Electricians who install and service AC charging stations must prove that a station starts, stops and trips as it should. A car is slow to borrow and cannot produce faults on demand. They need an EV charging station test adapter: a portable instrument in a hinged carrying case, with a lead and a vehicle-type plug, which behaves towards the station like a car with its cable.

The user sets a cable rating and a vehicle state or fault, reads the result, and can run an ordinary mains load from the adapter. He works outdoors, often alone, with the case on the ground. A computer may be connected by USB type B.

The maker is an instrument firm with its own electronics, wiring and final assembly. It buys from machinists, sheet-metal shops, foundries, plastics and rubber moulders, and cable and component dealers.

| Subject | Target or limit |
|---|---|
| Volume | 2,000 a year |
| Closed case, without lead and bend guard | 280 × 220 × 120 mm at most |
| Mass with lead | 2.5 kg at most |
| Free lead | 1.4 m at least |
| Station side | IEC 62196-2 Type 2, seven contacts, 100 N insertion force |
| Signals | IEC 61851-1 states A to D; cables of 13, 20, 32 and 63 A |
| Supply under test | 230/400 V, 50 Hz, CAT III 300 V |
| Mains load | 2 kW for short tests, CEE 7/3 outlet |
| Visible display | 80 × 45 mm at least |
| Running time without mains | 8 h |
| Carrying load; push on a control | 100 N each |
| Protection | IP4X with lid open; keeps rain out when shut |
| Handling | −10 to 40 °C, falls of 0.5 m when shut |
| Works cost, tools spread over three years | €300 at most |

---

## The station is dead until it sees a car

A station closes its contactor only after the pilot signal reports a car that is ready. The adapter must therefore run before any mains reaches it, so it carries its own cells.

The station drives the pilot with 12 V through 1 kΩ. Behind a diode (0.7 V), 2,740 Ω gives 0.7 + 11.3 × 2,740/3,740 = 9.0 V, which is state B. Loads of 882 and 246 Ω give 6.0 and 2.9 V for C and D. Further resistors, from the proximity contact to earth, code the cable rating. Relays make the faults.

The mechanical cases are 100 N on the plug, 100 N on the handle, 100 N on a control, and a fall.

## Fitting it into 280 × 220 × 120 mm

| Question | Chosen | Alternative | Why it loses |
|---|---|---|---|
| Boards | Mains board below control board | Side by side | 202 + 86 = 288 mm, over 280; 138 + 86 = 224 mm, over 220; turned, 202 + 21 mm of rims = 223 mm, over 220 |
| Plug when carried | Outside the case | In the lid, above the panel | 74 + 57 + 5 = 136 mm, over 120 |
| Lead | Fixed, through a gland | Detachable | Needs a second seven-pole connector, which could be parted live; costs more |
| Case | Own moulding | Bought case, machined | Needs an inner frame for the boards and milling on every unit |

The mains board lies 14 mm above the ground. The battery housing, 36 mm high, stands beside it. The control board's underside is at 57.4 mm, the panel's top at 74 and the rim at 78. Knobs reach 93 mm, and the lid's inside is at 99.

Test outlet, earth socket, gland and fuse sit in the walls, so the panel carries no mains. Cells and fuse are changed from outside, at the rear.

## Holding the boards and the panel

Two brackets carry the control board at x = ±95 mm. Alone they would leave a span of 190 mm. Two hollow pillars from the floor pass through the mains board and halve it. Six standoffs clamp the board against lifting as well as sinking, which matters in a fall, and the panel rests on them.

The display stack is 10.6 mm high under 12 mm standoffs. Nylon nuts on its corners end 0.4 mm below the panel and 1.0 mm above the glass, so a pressed panel meets them first. A pressed knob travels 0.5 mm in its encoder. If the board then sags 1.0 mm, the knob's skirt lands on the panel.

## A lid that seals without sticking

A 3 mm tongue on the base enters the lid's 5.7 mm channel and leaves 2.7 mm for a 4 mm sponge cord, a squeeze of 32%. The rims meet and limit it.

A tight case holds its lid down as it cools. A drop of 10 K lowers the pressure by 101 × 10/293 = 3.4 kPa; over 220 × 156 mm that is about 118 N. A valve with a porous membrane lets air in and keeps water out.

The lid stops at 100°, past upright. Each latch has a ramp that catches a lid up to 4 mm ajar.

## Seven contacts that meet in order

The pin tips lie 3 mm (earth), 4.5 mm (phases, neutral, proximity) and 11.5 mm (pilot) behind the plug's face. Allowing for their rounded ends, earth reaches full diameter 1.5 mm before the phases, and the pilot 6 mm after them. On withdrawal the pilot parts first, which tells the station to open its contactor.

Each pin has a collar between the contact carrier's floor and a retainer. If one pilot pin took the whole 100 N, its collar would press the retainer with 100/15.2 = 6.6 MPa. A rib in the handle backs the retainer.

## Water, pull and the bend

The handle turns the lead 37° downward. A core could not be drawn from such a tube, so the handle is two halves, parted in the plane of the bend. Their seams have a tongue but no seal. Polyurethane resin therefore covers the pins' rear ends by 3.5 mm, and water in the handle meets only insulated cores.

A toothed clamp closes to 9.6 mm on the 12 mm cable and takes the pull. The rubber boot only spreads bending and seals.

Power cores are 2.5 mm². At 10 A the 1.9 m lead loses 100 × 2 × 1.9 × 0.0175/2.5 = 2.7 W; 1.5 mm² would lose 4.4 W.

## Materials and processes at 2,000 a year

| Pieces | Material | Process | What it asks |
|---|---|---|---|
| Base, lid | PP V0 | Injection moulding | 1.5° draft on 3.5 mm walls; round holes for wall parts, latches and handle drilled in a jig |
| Handle | PP | Injection moulding | Cored from behind |
| Latches, knobs, valve body and cap | ABS | Injection moulding | Draft, thin sections |
| Brackets | PC-ABS V0 | Injection moulding | Hollow towers |
| Panel; window | PC V0; acrylic | Routed; laser-cut | Round inside corners |
| Carrier, retainer, clamp | PA6-GF30 V0 | Injection moulding | Slides for the carrier's neck and lock windows |
| Handle halves; inlays | PA6 V0; TPE | Moulding in two shots | Inlay ends at a step |
| Contact pins | Brass, silver-plated | Turning | Stock bar |
| Earth socket | Brass, nickel-plated | Turning | Thread relief |
| Boot; carrier seal, USB frame | EPDM | Pressed; die-cut | Slots along the pull; one thickness |
| Valve seal | Silicone | Die-cut | One thickness |
| Potting | Polyurethane | Poured | Carrier stands on its face |
| Boards | FR4 | Etched, placed, soldered | Room at the screws |

The cost limit decides the panel: routing needs no mould, and a changed layout costs only a new cutting file. It also favours drilled holes over more slides.

The main bought parts are the display, encoders, buttons, USB socket, test outlet, gland with spiral, fuse holder, battery drawer, cable, gasket cord, membrane, steel pins and fasteners.

## Building it

1. Melt the inserts into the pillars; pin on the handle; fit the wall parts.
2. Screw in the mains board and brackets, then wire the sockets.
3. Solder the pins to the cores with boot, seal and retainer already threaded on; load the carrier and pour the resin.
4. Lay carrier, seal and boot in the lower handle half, clamp the cable and close the upper half.
5. Pass the lead through the gland and connect it. Add the control board with its display, then standoffs, panel and knobs.
6. Load the drawer. Fit gasket and latches to the lid and drive the hinge pins.

## Check against the brief

| Target | Verdict |
|---|---|
| Size | Met: about 250 × 195 × 104 mm over outlet flap, gland and hinge stops |
| Mass | Met: 2.0 kg, at most 2.5 kg |
| Free lead | Met: 1.65 m, at least 1.4 m |
| Type 2 fit, insertion force | To be tested, the fit against the standard sheets of IEC 62196-2; 6.6 MPa at the worst collar |
| Signals | To be tested; 9.0, 6.0 and 2.9 V calculated |
| Insulation, CAT III | Missed while the fuse breaks only 1.5 kA and the taps on the phases have no protection; insulation to be tested |
| 2 kW load | 8.7 A on a 10 A fuse; heating to be tested at 40 °C |
| Display | Met: 91 × 54 mm, at least 80 × 45 mm |
| 8 h | To be tested; about 2 Ah at an estimated 0.14 A gives 14 h at room temperature. Alkaline cells give far less at −10 °C, so the test must be run there too; if they fall short, lithium cells are needed |
| Carrying load | To be tested; 100 × 107/4 = 2,675 N·mm on about 350 mm³ of grip section gives 8 MPa |
| Push on a control | To be tested |
| IP4X, lid open | To be tested; the USB opening alone would miss it, with slits up to 1.0 mm wide, so a die-cut rubber frame under the panel closes them, its hole 0.4 mm smaller than the socket's shell. The panel's widest gap is then at its edge: 0.6 mm + 0.2 mm of play at the screws = 0.8 mm, too narrow for the 1.0 mm test wire |
| Rain, falls, cold | To be tested; a fall at −10 °C is the hardest case for PP |
| Cost | Not costed: parts, work and tools must be priced before release; served by the routed panel, drilled holes, fixed lead and bought units |

The fusing can't stay as it is: the fuse breaks 1.5 kA at most and protects only the outlet's phase, and a short circuit at a station can exceed that and burst it. Before release the outlet needs a larger 10 A fuse and holder, rated for the highest fault current expected there, and the mains board's taps on the phases need fuses or limiting resistors. Still to be worked out are that current, the form of the taps' protection and its room on the mains board, and the holder's place: a 10 × 38 mm fuse is 18 mm longer than this one, and in the same place its holder would reach in among the lead's cores. The model doesn't have these changes yet: it still has the small fuse and its holder, and lacks the protection on the taps.

Trade-offs I accept:
- The knobs have no pointers, so the setting shows only on the display.
- Changing cells needs a screwdriver.
- The 1.5 mm window has 2.9 mm beneath it and may touch the display under a hard push.
- The webs between the plug's large bores thin to 0.8 mm at the mouth.

design.py (build123d, millimetres) builds the pieces and their assembly, and ends with product, the parts list, where each made piece names the folder of its shop programs. Its other words: bodies: what moves as one, the first standing still; joins: how the copies of a body hold; joints: a tree, each at 0 in the pose drawn; after: joints that move first; holds_by: the pair that keeps a setting, or hand, or load; loose: taken away before the rest moves; stops: copies that meet at the end of a range; cables: drawn only; order: each copy with the way it comes from, and how far; show: about six seconds of the product at work; along: threaded on before the wire is fixed; in_place: wound, tied or threaded where it sits; yearly: how many are made in a year; spec: the ratings, loads, sizes and flows of such a product; tools: tool points with their payload; harnesses: wires and cables with their ends, holds and runs, cut to length. Part 1 of 2:

FILE: design.py
"""Portable tester for AC charging stations: an instrument in a hinged case, with a fixed cable and a Type 2 plug."""
from functools import cache
from math import cos, degrees, radians, sin, tan

from build123d import *


# Case
ROOM_L, ROOM_W, ROOM_R = 211, 147, 6
WALL, DRAFT, EDGE_R = 3.5, 1.5, 7
RIM_Z, RIB_H, LID_H = 78, 1.5, 24.5
FLOOR_Z = RIB_H + WALL
RIM_W, SKIRT_T, SKIRT_H, LID_RIM_H = 10.5, 3, 11, 9.5
SEAL_AT, SEAL_D, TONGUE_H, CHANNEL_W, CHANNEL_H = 4.5, 4, 3, 3.4, 5.7
FRONT_Y, SKIRT_Y = -94, -ROOM_W / 2 - RIM_W
RIB_X, GUARD_X, GUARD_T = (64.5, 92), (64.5, 86), 3.4
PADLOCK = (94.5, -87.5)
LUG_X, LUG_T, HANDLE_Y, HANDLE_Z, HANDLE_T, FORK_W = 53.5, 5, -87.5, 59, 9, 17
HANDLE_SWING = [-9.5, 144]
HINGE_Y, KNUCKLE_R, LID_OPEN = 90, 5.5, 100
BASE_KNUCKLES = [(47.5, 59), (69, 77), (87, 98.5)]
LID_KNUCKLES = [(a[1] + 0.3, b[0] - 0.3) for a, b in zip(BASE_KNUCKLES, BASE_KNUCKLES[1:])]
HINGE_X = sum(BASE_KNUCKLES[1]) / 2
LATCH_X, LATCH_Y, LATCH_Z, LATCH_W = sum(GUARD_X) / 2, -89.5, 13, 17.4
HINGE_PIN, HANDLE_PIN, LATCH_PIN = (4, 50, 15, 25), (3, 16, -2.2, 2.2), (3, 24, 9.2, 12)  # diameter, length, knurl from and to
KNURL, PIN_PLAY, FILM_T = 0.25, 0.3, 0.2
LIP_T, NIB_H, RAMP = 1.2, 0.8, (4.4, 2.5)  # the latch's ramp catches a lid that is 4 ajar
LATCH_RING, RING_SEAT = (2.6, 1.2), (4.8, 1.8)  # O-ring that brakes the latch on its pin, squeezed by a quarter
FLAT_SEAL_T, SEAL_GAP, VALVE_STEM = 1, 0.8, 10
SIDES = (-1, 1)

# Panel and electronics
PANEL_Z, PANEL_T = 74, 3
PANEL_SCREW_X, PANEL_SCREW_Y = 95, 36
PANEL_SCREWS = [(a * PANEL_SCREW_X, b * PANEL_SCREW_Y) for a in SIDES for b in SIDES]
PANEL_GAP, SCREW_HOLE, BUSH_HOLE, BUTTON_HOLE = 0.6, 3.4, 7.5, 12.2
VIEW, PANE, PANE_T, PANE_PLAY = (91, 54), (95, 58), 1.5, 0.2
CUT_R = 2.2  # corners of the openings
KNOBS, KNOB_D, KNOB_H, KNOB_LIFT = [(-35.5, -42.5), (35.5, -42.5)], 26, 17.5, 1.5
SET_SCREW = Pos(0, 1.5, 11) * Rot(-90, 0, 0)  # its tip on the shaft's flat
BUTTONS = [(72, 39), (72, 15)]
USB, USB_SHELL, USB_HOLE = (-53, 41), (12, 11), (13.5, 13)
SPACER_H, BOARD_T, DISPLAY_GAP, DISPLAY_NUT = 12, 1.6, 3, 7
CONTROL_TOP = PANEL_Z - PANEL_T - SPACER_H
CONTROL_Z = CONTROL_TOP - BOARD_T
CONTROL_SIZE = (202, 138)
PILLARS, PILLAR_W, PILLAR_TIP, PILLAR_T = [(0, s * 38) for s in SIDES], 11, 8.5, 2  # hold the board and carry the panel beside the display
PILLAR_HOLES = {"mains": PILLAR_W + 1, "control": 3.8}
WALL_RIBS = [(-35.5, -1), (35.5, -1), (-35.5, 1), (18, 1)]  # x and side
DISPLAY_SCREWS = [(a * 55, b * 28) for a in SIDES for b in SIDES]
DISPLAY_PINS = [(-56, (3.5 - k) * 2.54) for k in range(8)]
ENCODER_PINS, ENCODER_LUGS = [(-7.5, 2.5), (-7.5, 0), (-7.5, -2.5), (7, 2.5), (7, -2.5)], [(0, 5.6), (0, -5.6)]
BUTTON_LUGS, BUTTON_DEPTH = [(0, s * 2.5) for s in SIDES], 9
USB_PINS, USB_LUGS = [(1.25, 2.71), (-1.25, 2.71), (-1.25, -0.49), (1.25, -0.49)], [(-6.02, 0), (6.02, 0)]  # from the shell's middle
BOSS_Z, BOSS_D, PILOT = 14, 6.5, 2.3
MAINS_SIZE, MAINS_AT = (86, 116), (-9, 7)
FUSE_D, FUSE_FLATS, FUSE_BACK, FUSE_TABS = 12, 11, 22, {"in": -3.5, "out": 3.5}  # panel holder for an IEC 60127 fuse 5 x 20
MAINS_SCREWS = [(a * 30, y) for a in SIDES for y in (-46, 60)]
CELL_PITCH, CELL_TIER, CELL_L, CELL_D, BAY_D = 15.2, 7.9, 50.3, 14.3, 14.6  # IEC LR6 cells
BOX_SIZE, BOX_FLANGE, BOX_DEPTH, DRAWER_SIZE, DRAWER_SEAT = (52, 36), (75, 44), 56, (47, 31, CELL_L + 9), 6  # battery drawer in the rear wall
BOX_SCREWS, DRAWER_SCREWS = [(a * 32, b * 12) for a in SIDES for b in SIDES], [(s * 32, 0) for s in SIDES]
BRACKET_HOLES, BRACKET_T, INSERT_BOSS, INSERT_HOLE = [(0, -7), (0, 7)], 2, 8.5, (1.92, 2.02)
SOCKET_SCREWS = [(a * 19, b * 19) for a in SIDES for b in SIDES]
SOCKET_TERMINALS, SOCKET_BACK = {"L": 9.5, "N": -9.5, "PE": 0}, 20
EARTH_HEAD, EARTH_NECK, EARTH_THREAD, EARTH_BORE = (13, 1.5), (9.4, WALL + SEAL_GAP), (8, 21), (4, 20)  # diameter, length
RELIEF, LUG_SEAT, LUG_GAP = 2, 5.6, 0.8  # thread relief; place and room for the earth lead's ring terminal

# Plug, IEC 62196-2 type 2 male: x runs out of the face, y toward the flat
NOSE_D, NOSE_FLAT, NOSE_L, NOSE_DRAFT = 50.7, 18.3, 41.5, 0.55
NOSE_IN = 33.5  # the length that enters the station's socket
LOCK_AT, LOCK_FLOORS = 7, {"+Z": Pos(0, -11, 19), "-Z": Pos(0, -11, -19) * Rot(180, 0, 0), "+Y": Pos(0, 14.7) * Rot(-90, 0, 0)}
BORE_L, POWER_BORE, PILOT_BORE = 29, 14.5, 10
POWER = {"L1": (0, 16), "L2": (-13.9, 8), "L3": (-13.9, -8), "N": (0, -16), "PE": (0, 0)}
PILOTS = {"PP": (11.2, 8), "CP": (11.2, -8)}  # on the station-side plug PP lies beside L1, and CP beside N
SEAT, COLLAR_L, BARREL_L, WIRE_DEPTH = 32, 2.5, 11, 7
POWER_PIN, PILOT_PIN = (6, 8.5, 4.5, 2.3), (3, 5.5, 3, 1.2)  # pin, collar, barrel, wire bore
SETBACK = {"earth": 3, "power": 4.5, "PP": 4.5, "CP": 11.5}  # earth mates first; CP mates 6 after the phases and parts 6 before them
POT_LEVEL, POWER_CORE, PILOT_CORE = 49, 3.7, 1.8  # resin over the barrels, and the cores that leave it
SHELL_START, CARRIER_END, SHELL_END, SHELL_T, INLAY_T = 46, 51.5, 198, 3, 1.2
NECK, FLANGE, CUP = -2, -0.7, -3.8  # from the nose's outline
BEND_AT, BEND_R, BEND = 99, 60, 37
SHELL_RADII = [28.1, 28.2, 28.2, 28, 27.4, 26.2, 24.6, 23.1, 21.8, 20.7, 20.1, 20.2, 20.8, 21.6, 22.6, 23.6, 24.3, 24.7, 24.9, 24.8]  # at even steps along the spine
SHELL_FLAT = 21.5
SHELL_SCREWS, SCREW_SEAT = [(78, -22), (80, 17.5), (156, -17), (185, -19.5), (185, 19.5)], 4  # along, across
INLAY = [(-154, -30), (-123, -24.5), (-107, -14.5), (-101, 14), (-101, 40), (-175, 20), (-157, -12)]
LABEL_AT, LABEL_SIZE, LABEL_R = (-61.5, -5), (24, 23), 27.3
CLAMP_AT, CLAMP_SCREW, CLAMP_T = 171, 11.5, 5
JAW_R, JAW_GAP, JAW_TOOTH = 6.8, 9.6, 0.8  # teeth and saddle bite into the cable's sheath
BOOT_L, BOOT_NECK = 39, 32
CABLE_D = 12
BOOT_BORE = [(CABLE_D / 2 - 0.4, BOOT_L), (CABLE_D / 2 - 0.4, 33), (8, 30), (10.5, -6.4)]
SPIRAL_START, SPIRAL_R, SPIRAL_BEND, SPIRAL_L = 26, 50, 21, 72
GLAND_RING = 1  # sealing ring, squeezed from 1.25

UP, DOWN = (Align.CENTER, Align.CENTER, Align.MIN), (Align.CENTER, Align.CENTER, Align.MAX)


def on_wall(turn, across, z):
    """A place on the drafted outside of the base, z outward; turn is 0 at the front, 90 right, -90 left, 180 at the rear."""
    out = (ROOM_L if turn % 180 else ROOM_W) / 2 + WALL - (RIM_Z - z) * tan(radians(DRAFT))
    return Rot(0, 0, turn) * Pos(across, -out, z) * Rot(90 + DRAFT, 0, 0)


def along_bend(s, start, radius, angle):
    """The place s along a line that runs toward -x and then bends toward -y."""
    arc = min(max(s - start, 0), radius * radians(angle))
    return Pos(-start, -radius) * Rot(0, 0, degrees(arc / radius)) * Pos(start + arc - s, radius)


def spine(s):
    return along_bend(s, BEND_AT, BEND_R, BEND)


def spiral_axis(s):
    return Rot(0, 90, 0) * along_bend(SPIRAL_START + s, SPIRAL_START, SPIRAL_R, SPIRAL_BEND) * Rot(0, -90, 0)


VALVE, EARTH = on_wall(0, 0, 55.5), on_wall(90, -51, 49)
STUD = EARTH * Pos(0, 0, -WALL) * Rot(180, 0, 0)
SOCKET, GLAND = on_wall(-90, 40, 34), on_wall(-90, -35, 34) * Rot(0, 0, 45)
BATTERY, FUSE = on_wall(180, -61.5, 30.5), on_wall(180, 78, 19)  # cells and fuse are changed from outside
WALL_HOLES = [(VALVE, 12.2), (EARTH, EARTH_NECK[0] - 0.1), (GLAND, 20.3), (SOCKET, 38),  # gland hole M20
              *[(SOCKET * Pos(p), SCREW_HOLE) for p in SOCKET_SCREWS], *[(BATTERY * Pos(p), SCREW_HOLE) for p in BOX_SCREWS]]
LID = Pos(0, HINGE_Y, RIM_Z) * Rot(-LID_OPEN, 0, 0) * Pos(0, -HINGE_Y, 0)
PLUG = Pos(151, -157.5, 30) * Rot(0, 0, -5.5) * Rot(0, -1.5, 0)


# ---------------------------------------------------------------- case

def rim_outline(out, mode=Mode.ADD):
    return RectangleRounded(ROOM_L + 2 * out, ROOM_W + 2 * out, ROOM_R + out, mode=mode)


def mirrored(xs, *rest):
    return [(s * x, *rest) for x in xs for s in SIDES]


def pin_hole(d, length):
    return Cylinder(d / 2, length, rotation=(0, 90, 0), mode=Mode.SUBTRACT)


def tub(out, depth, edge):
    with BuildPart() as solid:
        with BuildSketch():
            rim_outline(out)
        extrude(amount=depth, taper=DRAFT)
        fillet(solid.edges().group_by(Axis.Z)[-1], edge)
    return solid.part


def case_half(depth, rim_h, guard_h):
    """What base and lid share, standing on the rim: shell, rim, ribs, latch guards and padlock ears."""
    with BuildPart() as rib:
        span = ROOM_W + 2 * WALL + 4
        with BuildSketch():
            Rectangle(4.4, span)
        with BuildSketch(Plane.XY.offset(depth + RIB_H)):
            Rectangle(2.8, span - 2 * depth * tan(radians(DRAFT)))
        loft()
        fillet(rib.edges().group_by(Axis.Z)[-1].sort_by(SortBy.LENGTH)[:2], EDGE_R + RIB_H)
    with BuildPart() as half:
        add(tub(WALL, depth, EDGE_R))
        with BuildSketch():
            rim_outline(RIM_W)
        extrude(amount=rim_h, taper=1)
        with Locations(*mirrored(RIB_X, 0)):
            add(rib.part)
        with BuildSketch():
            with Locations(*mirrored(GUARD_X, FRONT_Y + 10)):
                RectangleRounded(GUARD_T, 20, 1)
        extrude(amount=guard_h, taper=0.6)
        with BuildSketch():
            Polygon((GUARD_X[1], -80), (GUARD_X[1], FRONT_Y + 0.5), (100, FRONT_Y + 0.5), (114.5, -73), (106, -73), align=None)
            fillet(vertices().group_by(Axis.Y)[0].sort_by(Axis.X)[-1], 6)
            mirror(about=Plane.YZ)
        extrude(amount=4, taper=2)
        with Locations(*mirrored(PADLOCK[:1], PADLOCK[1])):
            Cone(2.25, 2.4, 4, align=UP, mode=Mode.SUBTRACT)
        with Locations((0, 0, depth)):
            Cone(4, 3.5, RIB_H, align=UP)  # sprue pad
        add(tub(0, depth - WALL, EDGE_R - WALL), mode=Mode.SUBTRACT)
    return half.part


def knuckles(spans, *web):
    """Hinge knuckles on the x axis, each with that web."""
    with BuildPart() as row:
        with BuildSketch(Plane.YZ):
            Circle(KNUCKLE_R)
            Polygon(*web, align=None)
        extrude(amount=ROOM_L / 2, both=True)
        with BuildSketch():
            for x0, x1 in spans:
                with Locations(*mirrored([(x0 + x1) / 2], 0)):
                    Rectangle(x1 - x0, 40)
        extrude(amount=14, both=True, taper=1, mode=Mode.INTERSECT)
    return row.part


def flatted(d, flats):
    with BuildSketch() as outline:
        Circle(d / 2)
        Rectangle(d, flats, mode=Mode.INTERSECT)
    return outline.sketch


def rear_opening(place, outline, reach=60):
    """Through the rear wall, drafted along y, with that outline at the inside."""
    with BuildPart() as opening:
        with BuildSketch(Plane.XZ.offset(WALL + 1 - reach - place.position.Y)):
            with Locations((place.position.X, place.position.Z)):
                add(outline)
            offset(amount=reach * tan(radians(1)), kind=Kind.INTERSECTION)
        extrude(amount=reach, taper=1)
    return opening.part


REAR_OPENINGS = [(BATTERY, RectangleRounded(*[size + 0.5 for size in BOX_SIZE], 2)), (FUSE, flatted(FUSE_D + 0.3, FUSE_FLATS + 0.3))]


def make_base(drilled=True):
    rim = Plane.XY.offset(RIM_Z)
    with BuildPart() as base:
        add(case_half(RIM_Z - RIB_H, WALL, 27).mirror(Plane.XY.offset(RIM_Z / 2)))
        with BuildPart():  # skirt that the latches hook under
            with BuildSketch(rim.offset(-WALL)):
                rim_outline(RIM_W - WALL * tan(radians(1)))
                rim_outline(RIM_W - SKIRT_T, Mode.SUBTRACT)
            extrude(amount=WALL - SKIRT_H, taper=1)
            with Locations(VALVE):
                Cylinder(15.5, 12, align=UP, mode=Mode.SUBTRACT)
            with BuildSketch(*[Plane.YZ.offset(s * LATCH_X) for s in SIDES]):  # bevelled to a lip for each latch
                with Locations((SKIRT_Y + LIP_T, RIM_Z - SKIRT_H)):
                    Polygon((0, 0), (SKIRT_T, 0), (SKIRT_T, 1.5 * SKIRT_T), align=None)
            extrude(amount=LATCH_W / 2 - 0.3, both=True, mode=Mode.SUBTRACT)
        with BuildSketch(rim):  # sealing tongue
            rim_outline(SEAL_AT + 1.2)
            rim_outline(SEAL_AT - 1.2, Mode.SUBTRACT)
        extrude(amount=TONGUE_H, taper=5)
        with BuildPart() as lugs:
            with BuildSketch(rim):
                with Locations(*mirrored([LUG_X], FRONT_Y + 10)):
                    Rectangle(LUG_T, 18)
            extrude(amount=-27, taper=0.6)
            fillet(lugs.edges().group_by(Axis.Z)[0].group_by(Axis.Y)[0], 5)
        with Locations((0, HINGE_Y, RIM_Z)):
            add(knuckles(BASE_KNUCKLES, (0, 0), (-9, 0), (-9, -4.5), (0, -4.5)))
            add(knuckles([(sum(span) / 2 - 1.4, sum(span) / 2 + 1.4) for span in BASE_KNUCKLES], (0, 0), (-14.5, 0), (-14.5, -14), (-8, -14), (0, -5)))  # gussets
        with BuildSketch(rim):  # bars that stop the open lid
            with Locations(*mirrored([HINGE_X], HINGE_Y + 7)):
                Rectangle(36, 7)
            for x0, x1 in LID_KNUCKLES:
                with Locations(*mirrored([(x0 + x1) / 2], HINGE_Y)):
                    Rectangle(x1 - x0 + 1.6, 2 * KNUCKLE_R + 1, mode=Mode.SUBTRACT)
        extrude(amount=-6, taper=1)
        with BuildSketch(Plane(on_wall(90, 0, 42.5))):  # two sunk fields in the right wall
            with Locations(*mirrored([34], -25)):
                Trapezoid(62, 50, 89)
            fillet(vertices(), 2)
        extrude(amount=-0.8, mode=Mode.SUBTRACT)
        with Locations(BATTERY * Pos(0, -5)):  # the ribs stop short of the battery drawer's flange
            Box(BOX_FLANGE[0], BOX_FLANGE[1] + 12, 5, align=UP, mode=Mode.SUBTRACT)
        add([rear_opening(*opening) for opening in REAR_OPENINGS], mode=Mode.SUBTRACT)
        with BuildSketch(Plane.XY.offset(FLOOR_Z - 0.5)):  # ribs under the control board
            with Locations(*[(x, s * 69.8) for x, s in WALL_RIBS]):
                Rectangle(2.8, 8)
        extrude(amount=CONTROL_Z - FLOOR_Z + 0.5, taper=0.55)
        with BuildSketch(Plane.XY.offset(CONTROL_Z - 0.5)):  # and on up to the panel's edge
            with Locations(*[(x, s * 71.9) for x, s in WALL_RIBS]):
                Rectangle(1.7, 4.6)
        extrude(amount=BOARD_T + SPACER_H + 0.5, taper=0.55)
        with Locations(*[(x, y, CONTROL_Z) for x, y in PILLARS]):  # pillars, cored from below: a standoff screws the control board to each
            Cone(PILLAR_W / 2, PILLAR_TIP / 2, CONTROL_Z - FLOOR_Z, align=DOWN)
            Cone(*INSERT_HOLE, INSERT_BOSS, align=DOWN, mode=Mode.SUBTRACT)
        with Locations(*PILLARS):
            Cone(PILLAR_W / 2 - PILLAR_T, PILLAR_TIP / 2 - PILLAR_T, CONTROL_Z - INSERT_BOSS - PILLAR_T, align=UP, mode=Mode.SUBTRACT)
        with BuildSketch(Plane.XY.offset(RIB_H)):  # a foot under each
            with Locations(*PILLARS):
                Circle(PILLAR_W / 2 + 1)
                Circle(PILLAR_W / 2 - 1, mode=Mode.SUBTRACT)
        extrude(amount=-RIB_H)
        bosses = [*MAINS_SCREWS, *[(s * PANEL_SCREW_X, y) for s in SIDES for _, y in BRACKET_HOLES]]
        with Locations(*[(x, y, FLOOR_Z) for x, y in bosses]):
            Cone(BOSS_D / 2, BOSS_D / 2 - 0.15, BOSS_Z - FLOOR_Z, align=UP)
            Cylinder(PILOT / 2, BOSS_Z - FLOOR_Z, align=UP, mode=Mode.SUBTRACT)
        with Locations((0, HINGE_Y, RIM_Z)):
            pin_hole(HINGE_PIN[0], ROOM_L)
        if drilled:
            for place, d in WALL_HOLES:
                with Locations(place):
                    Cylinder(d / 2, 2 * WALL + 1, mode=Mode.SUBTRACT)
            with Locations(*mirrored([LUG_X], HANDLE_Y, HANDLE_Z)):
                pin_hole(HANDLE_PIN[0], LUG_T + 1)
    return base.part


def make_lid(drilled=True):
    with BuildPart() as lid:
        add(case_half(LID_H, LID_RIM_H, 18))
        with BuildSketch():  # gasket channel
            rim_outline(SEAL_AT + CHANNEL_W / 2)
            rim_outline(SEAL_AT - CHANNEL_W / 2, Mode.SUBTRACT)
        extrude(amount=CHANNEL_H, taper=1.5, mode=Mode.SUBTRACT)
        heel = Vector(11, 0).rotate(Axis.Z, LID_OPEN)
        with Locations((0, HINGE_Y)):
            add(knuckles(LID_KNUCKLES, (0, 0), (0, 4.5), (-7, 4.5), (-7, 0)))
            add(knuckles([(x0 + 2.5, x1 - 2.5) for x0, x1 in LID_KNUCKLES], (0, 0), heel, (-15, heel.Y + 1), (-15, 8), (-7, 8), (-7, 0)))  # stop heels
            pin_hole(HINGE_PIN[0] + PIN_PLAY, ROOM_L)
        with BuildSketch():  # windows in the knuckles, which bare the pin
            with Locations(*mirrored([x0 + 2 for x0, _ in LID_KNUCKLES], HINGE_Y)):
                Rectangle(5, 5)
        extrude(amount=-KNUCKLE_R, taper=-3, mode=Mode.SUBTRACT)
        if drilled:
            with Locations(*mirrored(GUARD_X, LATCH_Y, LATCH_Z)):
                pin_hole(LATCH_PIN[0], GUARD_T + 1)
    return lid.part


def make_lid_gasket():
    """Sponge cord: the channel grips it, and the base's tongue squeezes it by a third."""
    with BuildSketch() as line:
        rim_outline(SEAL_AT)
    with BuildPart() as gasket:
        with BuildSketch(Plane(line.wire() @ 0, z_dir=line.wire() % 0)):
            Circle(SEAL_D / 2)
        sweep(path=line.wire())
    return gasket.part


def make_latch():
    """The ramp draws the lid down, and the nib snaps behind the skirt's lip."""
    hook, skirt, heel = -LATCH_Z - SKIRT_H, SKIRT_Y - LATCH_Y, LATCH_Z - LID_RIM_H
    nib = skirt + LIP_T
    crest = Vector(nib + 1.3, hook + NIB_H)
    tip = crest + Vector(RAMP[0], -RAMP[1])
    with BuildPart() as latch:
        with BuildSketch(Plane.YZ):
            Polygon((heel, 8), (0.5, 8), (-4, 2), (-4, hook - 16), (-1, hook - 16), (0, hook - 4), (tip.X, tip.Y - 1.2), tip, crest, (nib + 0.9, crest.Y),
                    (nib, hook), (0.5, hook), (-0.5, hook + 1), (-0.5, -11), (skirt, -11), (skirt, -8.5), (-0.5, -8.5), (-0.5, -5), (heel, -2.5), align=None)
            fillet(vertices().group_by(Axis.X)[0], 1.2)
        extrude(amount=LATCH_W / 2, both=True, taper=0.5)
        with Locations(*mirrored([LATCH_W / 2], nib + 4.5, hook)):  # the nib clears the base's rib
            Box(2, 10, 10, mode=Mode.SUBTRACT)
        with Locations(*[Rot(0, s * 90, 0) for s in SIDES]):
            Cone(LATCH_PIN[0] / 2 + 0.1, LATCH_PIN[0] / 2 + 0.2, LATCH_W / 2, align=UP, mode=Mode.SUBTRACT)
        with Locations((LATCH_W / 2, 0)):
            pin_hole(RING_SEAT[0], 2 * RING_SEAT[1])
    return latch.part


def make_handle(drilled=True):
    """Lying in x and y, with the pivots on the x axis."""
    outer, inner = LUG_X + FORK_W / 2, LUG_X - FORK_W / 2
    with BuildPart() as handle:
        with BuildSketch() as bow:
            Polygon((outer, 0), (inner, 0), (inner, -31), (-inner, -31), (-inner, 0), (-outer, 0), (-outer, -33), (-41, -48), (41, -48), (outer, -33), align=None)
            fillet(vertices().group_by(Axis.Y)[2], 13)
            fillet(vertices().filter_by(lambda v: v.Y < -32), 5)
        extrude(amount=HANDLE_T / 2, taper=1.5)
        fillet(handle.edges().group_by(Axis.Z)[-1].filter_by(lambda e: e.center().Y < -1), 1.5)
        mirror(about=Plane.XY)
        with BuildPart() as eyes:
            with Locations(*mirrored([LUG_X], 0)):
                Cylinder(HANDLE_T / 2 + 0.2, FORK_W + 0.2, rotation=(0, 90, 0))
            fillet(eyes.edges().filter_by(GeomType.CIRCLE), 1.5)
        with BuildSketch(Plane.XY.offset(HANDLE_T / 2)):  # groove along the grip
            with BuildLine():
                Polyline((-57, -23), (-57, -30.5), (-39, -41.5), (39, -41.5), (57, -30.5), (57, -23))
                offset(amount=1.5)
            make_face()
        extrude(amount=-2, mode=Mode.SUBTRACT)
        with BuildSketch():  # cored from behind
            offset(bow.sketch, -3.2)
            split(bisect_by=Plane.XZ.offset(19))
        extrude(amount=-HANDLE_T, taper=-1.5, mode=Mode.SUBTRACT)
        with BuildSketch():  # forks
            with Locations(*mirrored([LUG_X], 0)):
                RectangleRounded(LUG_T + 0.3, 32, 2)
        extrude(amount=HANDLE_T, both=True, taper=-1, mode=Mode.SUBTRACT)
        if drilled:
            pin_hole(HANDLE_PIN[0] + PIN_PLAY, ROOM_L)
    return handle.part


def turned(*profile):
    """A solid of revolution about z from (radius, z) corners."""
    with BuildPart() as solid:
        with BuildSketch(Plane.XZ):
            Polygon(*profile, align=None)
        revolve(axis=Axis.Z)
    return solid.part


def make_valve_body():  # M12 x 1.5, with a bead that squeezes the seal
    return turned((3, -VALVE_STEM), (5.5, -VALVE_STEM), (6, 0.5 - VALVE_STEM), (6, SEAL_GAP), (7.8, SEAL_GAP), (8, FLAT_SEAL_T), (12.25, FLAT_SEAL_T), (12.25, 3.3), (3.15, 3.3))


def make_valve_cap():
    with BuildPart() as cap:
        add(turned((12.25, 1.2), (14.5, 1.2), (14.3, 7), (13.3, 8), (12, 8), (11.7, 7.4), (10.8, 7.4), (10.5, 8), (5, 8), (4.6, 7.4), (3.6, 7.4), (3.2, 8), (0, 8), (0, 5.5), (11, 5.5), (11.1, 3.5), (12.25, 3.5)))
        with BuildSketch(Plane.XY.offset(5.5)):  # air slots
            for angle in (10, 130, 250):
                SlotArc(Edge.make_circle(7.5, start_angle=angle, end_angle=angle + 40), 1.4)
        extrude(amount=3, mode=Mode.SUBTRACT)
    return cap.part


def make_valve_seal():
    with BuildPart() as seal:
        with BuildSketch():
            with Locations((0, -3.5)):
                Circle(18)
            split(bisect_by=Plane.XZ.offset(5))
            Circle(12.5)
            Circle(6, mode=Mode.SUBTRACT)
        extrude(amount=FLAT_SEAL_T)
    return seal.part


def make_earth_socket():
    """For a 4 mm banana plug. The knurled neck is pressed into the wall, and the M8 shank takes a ring terminal."""
    (head, high), (neck, seat), (thread, long), (bore, deep) = [(d / 2, n) for d, n in (EARTH_HEAD, EARTH_NECK, EARTH_THREAD, EARTH_BORE)]
    root = thread - 0.8
    return turned((0, -long), (root, -long), (thread, 0.8 - long), (thread, -seat - RELIEF), (root, -seat - RELIEF), (root, -seat), (neck - 0.3, -seat), (neck, 0.3 - seat), (neck, 0), (head, 0),
                  (head, high - 0.5), (head - 0.5, high), (bore, high), (bore, high - deep), (0, high - deep - 0.6 * bore))


# ---------------------------------------------------------------- panel and electronics

def make_bracket():
    high = CONTROL_Z - BOSS_Z
    top = Plane.XY.offset(high)
    with BuildPart() as bracket:
        with BuildSketch(top):
            SlotCenterToCenter(2 * PANEL_SCREW_Y, 10, rotation=90)
        extrude(amount=-BRACKET_T, taper=1)
        with BuildSketch(top):
            RectangleRounded(12, 28, 4)
        extrude(amount=-high, taper=0.75)
        with BuildPart():  # gusset under the arms
            with BuildSketch(top):
                Rectangle(BRACKET_T + 0.2, 2 * PANEL_SCREW_Y)
            extrude(amount=-16, taper=1)
            with BuildSketch(Plane.YZ):
                Polygon((-PANEL_SCREW_Y, high), (-PANEL_SCREW_Y, high - 6), (-13, high - 16), (13, high - 16), (PANEL_SCREW_Y, high - 6), (PANEL_SCREW_Y, high), align=None)
            extrude(amount=BRACKET_T, both=True, mode=Mode.INTERSECT)
        with BuildSketch(top):
            RectangleRounded(12 - 2 * BRACKET_T, 28 - 2 * BRACKET_T, 2)
        extrude(amount=BRACKET_T - high, taper=0.75, mode=Mode.SUBTRACT)
        with Locations(*[(0, s * PANEL_SCREW_Y, high) for s in SIDES]):
            Cone(4.1, 4.25, INSERT_BOSS, align=DOWN)
            Cone(*INSERT_HOLE, INSERT_BOSS, align=DOWN, mode=Mode.SUBTRACT)
        with Locations(*BRACKET_HOLES):
            Cylinder(1.6, BRACKET_T, align=UP, mode=Mode.SUBTRACT)
    return bracket.part


def make_panel():
    with BuildPart() as panel:
        with BuildSketch():
            rim_outline(-PANEL_GAP)
            RectangleRounded(*VIEW, CUT_R, mode=Mode.SUBTRACT)
            with Locations(USB):
                RectangleRounded(*USB_HOLE, CUT_R, mode=Mode.SUBTRACT)
            for places, d in ((PANEL_SCREWS, SCREW_HOLE), (KNOBS, BUSH_HOLE), (BUTTONS, BUTTON_HOLE)):
                with Locations(*places):
                    Circle(d / 2, mode=Mode.SUBTRACT)
        extrude(amount=-PANEL_T)
        with BuildSketch():
            RectangleRounded(*[size + 2 * PANE_PLAY for size in PANE], CUT_R + PANE_PLAY)
        extrude(amount=-PANE_T, mode=Mode.SUBTRACT)
    return panel.part


def make_window():
    with BuildPart() as window:
        with BuildSketch():
            RectangleRounded(*PANE, CUT_R)
        extrude(amount=PANE_T)
    return window.part


def make_usb_frame():
    """Glued under the panel: it grips the USB socket's shell and closes the slits round it."""
    with BuildPart() as frame:
        with BuildSketch():
            Rectangle(*[size + 4 for size in USB_HOLE])
            Rectangle(*[size - 0.4 for size in USB_SHELL], mode=Mode.SUBTRACT)
        extrude(amount=-FLAT_SEAL_T)
    return frame.part


def make_knob(drilled=True):
    with BuildPart() as knob:
        Cone(KNOB_D / 2, KNOB_D / 2 - 0.5, KNOB_H, align=UP)
        fillet(knob.edges().sort_by(Axis.Z)[-1], 1.2)
        with PolarLocations(KNOB_D / 2 + 0.3, 12, 15):  # flutes
            with Locations(Pos(0, 0, 2) * Rot(0, -1.6, 0)):
                Cylinder(0.9, KNOB_H, align=UP, mode=Mode.SUBTRACT)
        Cone(KNOB_D / 2 - 2, KNOB_D / 2 - 2.4, KNOB_H - 2.5, align=UP, mode=Mode.SUBTRACT)
        with Locations((0, 0, KNOB_H - 2.5)):  # hub for a 6 mm shaft with a 4.5 mm flat
            Cone(4.6, 4.8, 11, align=DOWN)
        with BuildSketch(Plane.XY.offset(KNOB_H - 2.5)):  # web for the M3 set screw
            Rectangle(6.2, KNOB_D / 2 - 1.5, align=(Align.CENTER, Align.MIN))
        extrude(amount=-7, taper=1)
        with BuildSketch(Plane.XY.offset(KNOB_H - 2.5)):
            Circle(3.05)
            split(bisect_by=Plane.XZ.offset(-1.55))
        extrude(amount=-11, taper=-0.5, mode=Mode.SUBTRACT)
        if drilled:
            with Locations(SET_SCREW):
                Cylinder(1.5, KNOB_D / 2, align=UP, mode=Mode.SUBTRACT)
    return knob.part


def spread(places, offsets):
    return [(x + u, y + v) for x, y in places for u, v in offsets]


def make_control_board():
    holes = {3.2: PANEL_SCREWS + DISPLAY_SCREWS, 2.6: spread(KNOBS, ENCODER_LUGS), 2.3: spread([USB], USB_LUGS), 0.92: spread([USB], USB_PINS),
             1: DISPLAY_PINS + spread(KNOBS, ENCODER_PINS), PILLAR_HOLES["control"]: PILLARS}
    with BuildPart() as board:
        with BuildSketch():
            RectangleRounded(*CONTROL_SIZE, 3)
            with Locations((0, -CONTROL_SIZE[1] / 2)):  # room for the valve's nut
                RectangleRounded(24, 10, 2, mode=Mode.SUBTRACT)
            for d, places in holes.items():
                with Locations(*places):
                    Circle(d / 2, mode=Mode.SUBTRACT)
        extrude(amount=BOARD_T)
    return board.part


def make_mains_board():
    with BuildPart() as board:
        with BuildSketch():
            with Locations(MAINS_AT):
                RectangleRounded(*MAINS_SIZE, 3)
            with Locations(*MAINS_SCREWS):
                Circle(1.6, mode=Mode.SUBTRACT)
            with Locations(*PILLARS):
                Circle(PILLAR_HOLES["mains"] / 2, mode=Mode.SUBTRACT)
        extrude(amount=BOARD_T)
    return board.part


# ---------------------------------------------------------------- plug

def behind(depth):
    """The plane that lies so far behind the plug's face."""
    return Plane.YZ.offset(-depth)


def keyed(out, lean=0):
    """The nose's outline, grown by out; lean drafts the flat to both sides."""
    with BuildSketch() as outline:
        Circle(NOSE_D / 2 + out)
        for s in SIDES:
            split(bisect_by=Plane.YZ.rotated((0, 0, s * lean)).offset(NOSE_FLAT + out), keep=Keep.BOTTOM)
        fillet(vertices().filter_by(lambda v: abs(v.Y) > 1), 8 + out)
    return outline.sketch


def lock_window(floor, depth):
    """Where the station's locking bolt enters the nose."""
    with BuildPart() as window:
        with BuildSketch(Pos(-LOCK_AT, 0) * floor):
            Rectangle(9, 6)
        extrude(amount=depth, taper=-1)
    return window.part


def make_contact_carrier():
    with BuildPart() as carrier:
        for outline, start, end, taper in ((keyed(0), 0, NOSE_L, -NOSE_DRAFT), (keyed(3), NOSE_L, SHELL_START - SEAL_GAP, -1),
                                           (keyed(NECK, 1), SHELL_START - SEAL_GAP, CARRIER_END, 0), (keyed(FLANGE, 1), SHELL_START + SHELL_T, CARRIER_END, 0)):
            with BuildSketch(behind(start)):  # nose, collar, neck, flange
                add(outline)
            extrude(amount=start - end, taper=taper)
        fillet(carrier.faces().filter_by(Plane.YZ).sort_by(Axis.X)[-2].outer_wire().edges(), 1.2)
        with BuildSketch(behind(CARRIER_END)):
            add(keyed(CUP))
        extrude(amount=CARRIER_END - SEAT, taper=NOSE_DRAFT, mode=Mode.SUBTRACT)
        for places, bore, pin in ((POWER, POWER_BORE, POWER_PIN), (PILOTS, PILOT_BORE, PILOT_PIN)):
            with Locations(*[Pos(0, y, z) * Rot(0, -90, 0) for y, z in places.values()]):
                Cone(bore / 2 + 0.36, bore / 2, BORE_L, align=UP, mode=Mode.SUBTRACT)
                Cylinder(pin[0] / 2 + 0.1, SEAT, align=UP, mode=Mode.SUBTRACT)
        with Locations(*[Rot(a, 0, 0) * Pos(0, 21.3, 0) * Rot(0, -90, 0) for a in (-120, -56, 56, 120, 180)]):  # coring between the bores
            Cone(2.3, 1.9, BORE_L, align=UP, mode=Mode.SUBTRACT)
        with Locations(Pos(0, 14.7) * Rot(0, -90, 0)):
            Cone(2.1, 1.7, BORE_L, align=UP, mode=Mode.SUBTRACT)
        add([lock_window(floor, 8) for floor in LOCK_FLOORS.values()], mode=Mode.SUBTRACT)
    return carrier.part


def make_retainer():
    front = SEAT + COLLAR_L
    with BuildPart() as retainer:
        with BuildSketch(behind(front)):
            add(keyed(-4.1))
        extrude(amount=front - CARRIER_END, taper=NOSE_DRAFT)
        with BuildSketch(behind(CARRIER_END)):
            Circle(NOSE_D / 2 - 5.8)
        extrude(amount=CARRIER_END - front - 3, taper=1, mode=Mode.SUBTRACT)
        with BuildSketch(behind(CARRIER_END)):  # the skirt is open at the pilots
            with Locations((NOSE_FLAT, 0)):
                Rectangle(16, NOSE_D)
        extrude(amount=CARRIER_END - front - 3, taper=1, mode=Mode.SUBTRACT)
        for places, pin in ((POWER, POWER_PIN), (PILOTS, PILOT_PIN)):
            with Locations(*[(-front, y, z) for y, z in places.values()]):
                pin_hole(pin[2] + 0.3, 8)
        with Locations(*[(-front, s * 9.3) for s in SIDES]):  # the resin runs through to the collars
            pin_hole(6, 8)
    return retainer.part


def make_potting():
    """Resin in the carrier's cup: it seals the pins in, and covers all that is live behind them."""
    with BuildPart() as potting:
        with BuildSketch(behind(CARRIER_END)):
            add(keyed(CUP))
        extrude(amount=CARRIER_END - SEAT, taper=NOSE_DRAFT)
        split(bisect_by=behind(POT_LEVEL))
        add(make_retainer(), mode=Mode.SUBTRACT)
        for places, (_, collar, barrel, _), core in ((POWER, POWER_PIN, POWER_CORE), (PILOTS, PILOT_PIN, PILOT_CORE)):
            with Locations(*[(-SEAT, y, z) for y, z in places.values()]):
                for d, length in ((collar, COLLAR_L), (barrel, COLLAR_L + BARREL_L), (core, POT_LEVEL)):
                    pin_hole(d, 2 * length)
    return potting.part


def make_carrier_seal():
    with BuildPart() as seal:
        with BuildSketch():
            add(keyed(2.3))
            add(keyed(NECK, 1), mode=Mode.SUBTRACT)
        extrude(amount=FLAT_SEAL_T)
    return seal.part


def contact(sizes, setback):
    """A pin along z, with the face of its collar on z = 0."""
    pin, collar, barrel, bore = [d / 2 for d in sizes]
    tip, end = SEAT - setback, -COLLAR_L - BARREL_L
    with BuildPart() as solid:
        add(turned((0, tip), (pin, tip), (pin, 0), (collar, 0), (collar, -COLLAR_L), (barrel, -COLLAR_L), (barrel, end), (bore, end), (bore, end + WIRE_DEPTH), (0, end + WIRE_DEPTH + 0.6 * bore)))
        fillet(solid.edges().filter_by(GeomType.CIRCLE).sort_by(Axis.Z)[-1], pin * 2 / 3)
    return solid.part


def make_power_pin():
    return contact(POWER_PIN, SETBACK["power"])


def make_earth_pin():
    return contact(POWER_PIN, SETBACK["earth"])


def make_proximity_pin():
    return contact(PILOT_PIN, SETBACK["PP"])


def make_pilot_pin():
    return contact(PILOT_PIN, SETBACK["CP"])


@cache
def grip(wall=0):
    """Half of the plug's handle; with a wall, what lies that far under its skin, running past the ends and the parting."""
    sections = []
    past, over = (4, 0.5) if wall else (0, 0)
    angles = [radians(-past + k * (180 + 2 * past) / 18) for k in range(19)]
    for k, radius in enumerate(SHELL_RADII):
        s = SHELL_START - over + k * (SHELL_END - SHELL_START + 2 * over) / (len(SHELL_RADII) - 1)
        flat = SHELL_FLAT + (k / 4) ** 2
        reach = [((radius - wall) ** -20 + (max(cos(a - radians(2)), 0) / (flat - wall)) ** 20) ** -0.05 for a in angles]
        points = [(spine(s) * Pos(0, r * cos(a), r * sin(a))).position for r, a in zip(reach, angles)]
        sections.append(Wire([Edge.make_spline(points, parameters=list(range(19))), Edge.make_line(points[-1], points[0])]))
    return Solid.make_loft(sections)


def inlay_field():
    with BuildPart() as field:
        with BuildSketch(Plane.XY.offset(-3)):
            Polygon(*INLAY, align=None)
            fillet(vertices(), 7)
        extrude(amount=35)
    return field.part


SHELL_BOSSES = [spine(s) * Pos(0, across) for s, across in SHELL_SCREWS]
CLAMP_BOSSES = [spine(CLAMP_AT) * Pos(0, s * CLAMP_SCREW) for s in SIDES]


def shell(fittings, recessed):
    """A half shell with its ribs and the given bosses."""
    with BuildPart() as room:
        add(grip(SHELL_T))
        for s, thick in ((SHELL_START, 2 * SHELL_T), (CARRIER_END + 1.5, 2.2), (SHELL_END, 2 * SHELL_T)):  # end walls, and the rib behind the carrier
            with BuildSketch(spine(s) * Pos(0, 0, -3)):
                Rectangle(thick, 70)
            extrude(amount=35, taper=-0.7, mode=Mode.SUBTRACT)
        add(fittings, mode=Mode.SUBTRACT)
    with BuildPart() as half:
        add(grip())
        if recessed:
            add(inlay_field() - grip(INLAY_T), mode=Mode.SUBTRACT)
        add(room.part, mode=Mode.SUBTRACT)
        for out, start, end in ((NECK + 0.1, SHELL_START - 1, CARRIER_END), (FLANGE + 0.1, SHELL_START + SHELL_T, CARRIER_END + 0.1), (-6, CARRIER_END, CARRIER_END + 4)):
            with BuildSketch(behind(start)):
                add(keyed(out, 1))
            extrude(amount=start - end, mode=Mode.SUBTRACT)
        with Locations(spine(SHELL_END)):
            pin_hole(BOOT_NECK, 2 * SHELL_T + 2)
        with Locations(spine(SHELL_END) * Rot(0, 90, 0)):  # drafted tail face with an eased edge
            add(turned((15, -0.5), (26, -0.5), (26, 3.5), (23, 0.8), (15, 0.05)), mode=Mode.SUBTRACT)
    return half.part


def tongue(play):
    """Along both seams of the shells; with play, its groove."""
    with BuildPart() as band:
        with BuildSketch():
            add(grip(SHELL_T - 1 - play).intersect(Plane.XY))
            add(grip(SHELL_T - 0.1 + play).intersect(Plane.XY), mode=Mode.SUBTRACT)
            with Locations(spine(SHELL_START), spine(SHELL_END)):
                Rectangle(5 - 2 * play, 70, mode=Mode.SUBTRACT)
        extrude(amount=1.5 + play)
    return band.part


def label_field(radius, grow):
    with BuildPart() as field:
        with BuildSketch():
            with Locations(LABEL_AT):
                RectangleRounded(LABEL_SIZE[0] + grow, LABEL_SIZE[1] + grow, 2)
        extrude(amount=35)
        pin_hole(2 * radius, SHELL_END)
    return field.part


def make_upper_shell(recessed=True):
    with BuildPart() as bosses:
        with Locations(*[place * Pos(0, 0, -3) for place in SHELL_BOSSES]):
            Cone(5, 5.5, 30, align=UP)
    with BuildPart() as half:
        add(shell(bosses.part, recessed))
        with Locations(*SHELL_BOSSES):
            add(turned((0, -1), (1.6, -1), (1.6, SCREW_SEAT), (3.3, SCREW_SEAT), (3.8, 30), (0, 30)), mode=Mode.SUBTRACT)
        add([label_field(LABEL_R, 0.6), tongue(0.15)], mode=Mode.SUBTRACT)
    return half.part


def make_lower_shell(recessed=True):
    with BuildPart() as bosses:
        with Locations(*[place * Pos(0, 0, -3) for place in SHELL_BOSSES + CLAMP_BOSSES]):
            Cone(BOSS_D / 2 - 0.2, BOSS_D / 2 + 0.2, 30, align=UP)
        with BuildSketch(spine(CLAMP_AT) * Pos(0, 0, -3)):  # cable saddle
            Rectangle(2.4, 2 * CLAMP_SCREW)
        extrude(amount=30, taper=-0.7)
        with Locations(spine(CLAMP_AT) * Pos(0, 0, JAW_GAP / 2 - JAW_R)):
            pin_hole(2 * JAW_R, 8)
    with BuildPart() as half:
        add(shell(bosses.part, recessed))
        with BuildPart(mode=Mode.SUBTRACT):
            with Locations(*SHELL_BOSSES, *CLAMP_BOSSES):
                Cone(PILOT / 2 + 0.08, PILOT / 2 - 0.2, 26, align=UP)
            add(grip(2), mode=Mode.INTERSECT)
    return half.part.mirror(Plane.XY) + tongue(0)


def make_upper_inlay():
    with BuildPart() as inlay:
        add(inlay_field() - grip(INLAY_T))
        add(grip(), mode=Mode.INTERSECT)
    return inlay.part


def make_lower_inlay():
    return make_upper_inlay().mirror(Plane.XY)


def make_plug_label():
    with BuildPart() as label:
        add(label_field(LABEL_R, 0))
        Cylinder(LABEL_R + FILM_T, SHELL_END, rotation=(0, 90, 0), mode=Mode.INTERSECT)
    return label.part


def make_cable_clamp():
    with BuildPart() as clamp:
        with BuildSketch(Plane.YZ):
            Circle(JAW_GAP / 2 + 5)
            Rectangle(40, 2 * CLAMP_T)
            with Locations((0, JAW_GAP / 2 - JAW_R)):
                Circle(JAW_R, mode=Mode.SUBTRACT)
        extrude(amount=5, both=True)
        with BuildSketch():
            SlotCenterToCenter(2 * CLAMP_SCREW, 8, rotation=90)
        extrude(amount=10, taper=1.5, mode=Mode.INTERSECT)
        with Locations(*[(x, 0, JAW_GAP / 2 + JAW_TOOTH - JAW_R) for x in (-4.5, -1.5, 1.5, 4.5)]):  # grooves that leave three teeth
            pin_hole(2 * JAW_R, 1.8)
        with Locations(*[(0, s * CLAMP_SCREW) for s in SIDES]):
            Hole(1.6)
    return clamp.part


def make_boot():
    """Along z from the shells' tail; the lip at its tip seals on the cable."""
    neck = BOOT_NECK / 2 + 0.8
    with BuildPart() as boot:
        add(turned((19, -6.4), (19, -3.4), (neck, -3.4), (neck, 0), (21, 0), (21.7, 0.8), (17.5, 31), (16.5, 32.5), (12, 33.5), (9, 35.5), (7.5, BOOT_L), *BOOT_BORE))
        for z in (6.5, 16, 25.5):
            with BuildSketch(Plane.XY.offset(z)):  # four slots between the spines
                Circle(25)
                Circle(14 - z / 10, mode=Mode.SUBTRACT)
                Rectangle(60, 7, mode=Mode.SUBTRACT)
                Rectangle(7, 60, mode=Mode.SUBTRACT)
            extrude(amount=3.2, mode=Mode.SUBTRACT)
    return boot.part


# ---------------------------------------------------------------- bought parts

def make_screw(d, length, head=5.5, high=2.4):
    with BuildPart() as screw:
        Cylinder(head / 2, high, align=UP)
        fillet(screw.edges().sort_by(Axis.Z)[-1], 1.2)
        Cylinder(d / 2, length, align=DOWN)
        with BuildSketch(Plane.XY.offset(high)):
            Rectangle(2.8, 0.7)
            Rectangle(0.7, 2.8)
        extrude(amount=-1.2, mode=Mode.SUBTRACT)
    return screw.part


def make_set_screw(d, length):
    with BuildPart() as screw:
        Cylinder(d / 2, length, align=DOWN)
        with BuildSketch():
            RegularPolygon(d / 4, 6, major_radius=False)
        extrude(amount=-2, mode=Mode.SUBTRACT)
    return screw.part


def make_nut(d, flats, high):
    with BuildPart() as nut:
        with BuildSketch():
            RegularPolygon(flats / 2, 6, major_radius=False)
            Circle(d / 2, mode=Mode.SUBTRACT)
        extrude(amount=high)
    return nut.part


def make_sleeve(d, length, bore=0):
    return turned((bore / 2, 0), (d / 2, 0), (d / 2, length), (bore / 2, length))


def make_lock_nut(d, flats, high, overall):
    """With a nylon insert; it bears on z = 0."""
    with BuildPart() as nut:
        add([make_nut(d, flats, high), make_sleeve(0.9 * flats, overall, d)])
    return nut.part


def make_standoff(d, pitch, flats, high, stud):
    with BuildPart() as standoff:
        Cylinder(0.59 * flats, high, align=UP)
        chamfer(standoff.edges().filter_by(GeomType.CIRCLE), 0.08 * flats)
        with BuildSketch():
            RegularPolygon(flats / 2, 6, major_radius=False, rotation=30)
        extrude(amount=high, mode=Mode.INTERSECT)
        with Locations((0, 0, high)):
            Cylinder(d / 2, stud, align=DOWN, mode=Mode.SUBTRACT)
        Cylinder(d / 2 - 0.65 * pitch, 1.5 * pitch, align=DOWN)  # undercut
        with Locations((0, 0, -1.5 * pitch)):
            Cylinder(d / 2, stud - 1.5 * pitch, align=DOWN)
        chamfer(standoff.edges().group_by(Axis.Z)[0], 0.6 * pitch)
    return standoff.part


def make_knurled_pin(d, length, start, end):
    with BuildPart() as pin:
        Cylinder(d / 2, length)
        with BuildSketch(Plane.XY.offset(start)):
            with PolarLocations((d + KNURL) / 2 - 0.25, 12):
                RegularPolygon(0.25, 4)
        extrude(amount=end - start)
    return pin.part


def make_gland():
    """Gland M20 x 1.5 with its spiral, bent as the cable hangs."""
    turns, coil = 8, SPIRAL_L - 6
    path = Edge.make_spline([(spiral_axis(t * (coil + 3) - 3) * Rot(0, 0, 360 * turns * t) * Pos(9.4 - 1.4 * t, 0)).position for t in [k / (12 * turns) for k in range(12 * turns + 1)]])
    with BuildPart() as gland:
        for t, s, deep in ((0, -3, 5.2), (1, coil, 3.2)):
            with BuildSketch(Plane(path @ t, x_dir=(path % t).cross(Plane(spiral_axis(s)).z_dir), z_dir=path % t)):
                RectangleRounded(deep, 4.6, 1.1)
        sweep(path=path, multisection=True, is_frenet=True)
        add(turned((6.9, -11), (10, -11), (10, GLAND_RING), (12, GLAND_RING), (12.4, SPIRAL_START - 2), (11, SPIRAL_START), (CABLE_D / 2, SPIRAL_START), (CABLE_D / 2, 6), (6.9, 6)))
        for z, high in ((GLAND_RING, 5), (7.5, 10)):
            with Locations((0, 0, z)):
                add(make_nut(20, 25, high))
        with Locations(spiral_axis(SPIRAL_L - 8.5)):
            add(turned((6.2, 0), (10, 0), (10, 5), (9, 8.5), (6.2, 8.5)))
    return gland.part


FLAP_HINGE = (-27, 0, 20)


def make_test_socket():
    """CEE 7/3 panel socket: a well of 39 x 17.5 for pins of 4.8 at 19."""
    with BuildPart() as socket:
        with BuildSketch():
            RectangleRounded(50, 50, 4)
            with Locations(*SOCKET_SCREWS):
                Circle(SCREW_HOLE / 2, mode=Mode.SUBTRACT)
        extrude(amount=3)
        Cylinder(23, FLAP_HINGE[2], align=UP)
        with BuildSketch():
            RectangleRounded(33, 22, 7)
        extrude(amount=-SOCKET_BACK)
        with Locations(FLAP_HINGE):
            Cylinder(3, 12, rotation=(90, 0, 0))
            Box(6, 12, 6, align=(Align.MIN, Align.CENTER, Align.MAX))
            Cylinder(1, 22, rotation=(90, 0, 0))
        with Locations((0, 0, FLAP_HINGE[2])):
            Cylinder(19.5, 17.5, align=DOWN, mode=Mode.SUBTRACT)
            with Locations(*mirrored([SOCKET_TERMINALS["L"]], 0)):
                Cylinder(2.6, 37, align=DOWN, mode=Mode.SUBTRACT)
    return socket.part


def make_socket_flap():
    with BuildPart() as flap:
        with Locations((0, 0, FLAP_HINGE[2])):
            Cylinder(24, 4, align=UP)
            fillet(flap.edges().sort_by(Axis.Z)[-1], 1.5)
            with Locations((23, 0, 1.5)):
                Box(10, 21, 2.5, align=UP)
        with Locations(*[(FLAP_HINGE[0], s * 8.6, FLAP_HINGE[2]) for s in SIDES]):
            Cylinder(3, 4.8, rotation=(90, 0, 0))
            Box(8, 4.8, 3, align=(Align.MIN, Align.CENTER, Align.MIN))
            Cylinder(1.05, 4.8, rotation=(90, 0, 0), mode=Mode.SUBTRACT)
    return flap.part


def legs(places, d, length=3):
    with BuildPart() as pins:
        with Locations(*places):
            Cylinder(d / 2, length, align=DOWN)
    return pins.part


def make_display():
    """On its own board, with a pin header; z = 0 is the control board's top."""
    with BuildPart() as display:
        with BuildSketch(Plane.XY.offset(DISPLAY_GAP)):
            Rectangle(118, 65)
            with Locations(*DISPLAY_SCREWS):
                Circle(SCREW_HOLE / 2, mode=Mode.SUBTRACT)
        extrude(amount=BOARD_T)
        with BuildSketch(Plane.XY.offset(DISPLAY_GAP + BOARD_T)):
            Rectangle(101, 64)
            Rectangle(*PANE, mode=Mode.SUBTRACT)
        extrude(amount=6)
        with Locations((0, 0, DISPLAY_GAP)):
            add(legs(DISPLAY_PINS, 0.8, DISPLAY_GAP + 3))
    return display.part


def make_encoder():
    with BuildPart() as encoder:
        Box(13.2, 12, 6.5, align=UP)
        Box(15.8, 5.8, 1.7, align=UP)  # bent terminals
        Cylinder(3.5, 13.5, align=UP)
        with Locations((0, 0, 4)):
            Cylinder(2.55, 10, align=UP, mode=Mode.SUBTRACT)
        add([legs(ENCODER_PINS, 0.8), legs(ENCODER_LUGS, 2.3)])
    return encoder.part


def make_encoder_shaft():
    with BuildPart() as shaft:
        add(turned((0, 4), (2.5, 4), (2.5, 14), (3, 14), (3, 31), (2.5, 31.5), (0, 31.5)))
        with Locations((0, 4.5, 19.5)):
            Box(6, 6, 12, align=UP, mode=Mode.SUBTRACT)
    return shaft.part


def make_button_body():
    with BuildPart() as body:
        add(turned((0, -BUTTON_DEPTH), (6, -BUTTON_DEPTH), (6, 0), (8.5, 0), (8.5, 2), (7, 5), (5.35, 5), (5.35, 0.5), (0, 0.5)))
        with Locations(*[(x, y, -BUTTON_DEPTH) for x, y in BUTTON_LUGS]):
            Box(2.4, 0.5, 4, align=DOWN)
    return body.part


def make_button_cap():
    return turned((0, 2), (5.25, 2), (5.25, 9.2), (4.5, 10), (0, 9.6))


def make_usb_socket():
    """Shell of a USB type B socket, upright."""
    with BuildPart() as usb:
        Box(*USB_SHELL, PANEL_Z - CONTROL_TOP, align=UP)
        offset(amount=-0.4, openings=usb.faces().sort_by(Axis.Z)[-1])
        add([legs(USB_PINS, 0.7), legs(USB_LUGS, 2)])
    return usb.part


def make_usb_insulator():
    high = PANEL_Z - CONTROL_TOP - 0.4
    with BuildPart() as insulator:
        Box(*[size - 0.8 for size in USB_SHELL], high, align=DOWN)
        with BuildSketch():
            Rectangle(8.45, 7.78)
            chamfer(vertices().group_by(Axis.Y)[-1], 1.4)
            Rectangle(5.6, 3.2, mode=Mode.SUBTRACT)
        extrude(amount=-9, mode=Mode.SUBTRACT)
    return insulator.part

def make_fuse_holder():
    with BuildPart() as holder:
        with BuildSketch():
            add(flatted(FUSE_D, FUSE_FLATS))
        extrude(amount=-FUSE_BACK)
        Cylinder(8, 3, align=UP)
        add(turned((0, -20), (2.7, -20), (2.7, -6), (4.5, -6), (4.5, 3), (0, 3)), mode=Mode.SUBTRACT)
        with Locations(*[(x, 0, -FUSE_BACK) for x in FUSE_TABS.values()]):
            Box(0.5, 4.8, 7, align=DOWN)
    return holder.part


def make_fuse_cap():
    with BuildPart() as cap:
        add(turned((0, 0), (2.6, 0), (2.6, -5), (4.5, -5), (4.5, 3), (6.5, 3), (6, 6), (0, 6)))
        with Locations((0, 0, 6)):
            Box(9, 1.2, 3, mode=Mode.SUBTRACT)
    return cap.part


BAYS = [Pos(k * CELL_PITCH, s * CELL_TIER, DRAWER_SEAT - DRAWER_SIZE[2] / 2) * Rot(0, 180 * ((k + (s > 0)) % 2), 90 * (1 - s)) for s in SIDES for k in (-1, 0, 1)]


def drawer_front():
    with BuildSketch() as front:
        RectangleRounded(BOX_SIZE[0] + 2, BOX_SIZE[1] + 2, 3)
        SlotCenterToCenter(2 * DRAWER_SCREWS[1][0], 10)
    return front.sketch


def make_battery_box():
    """The drawer's closed housing, which parts the cells from all else in the case."""
    with BuildPart() as box:
        with BuildSketch():
            RectangleRounded(*BOX_FLANGE, 4)
            with Locations(*BOX_SCREWS):
                Circle(SCREW_HOLE / 2, mode=Mode.SUBTRACT)
        extrude(amount=3)
        extrude(drawer_front(), DRAWER_SEAT)
        with BuildSketch():
            RectangleRounded(*BOX_SIZE, 2)
        extrude(amount=-BOX_DEPTH)
        with Locations((0, 0, DRAWER_SEAT)):
            Box(*[size + 0.6 for size in DRAWER_SIZE], align=DOWN, mode=Mode.SUBTRACT)
            with Locations(*DRAWER_SCREWS):
                Cylinder(1.5, DRAWER_SEAT, align=DOWN, mode=Mode.SUBTRACT)
    return box.part
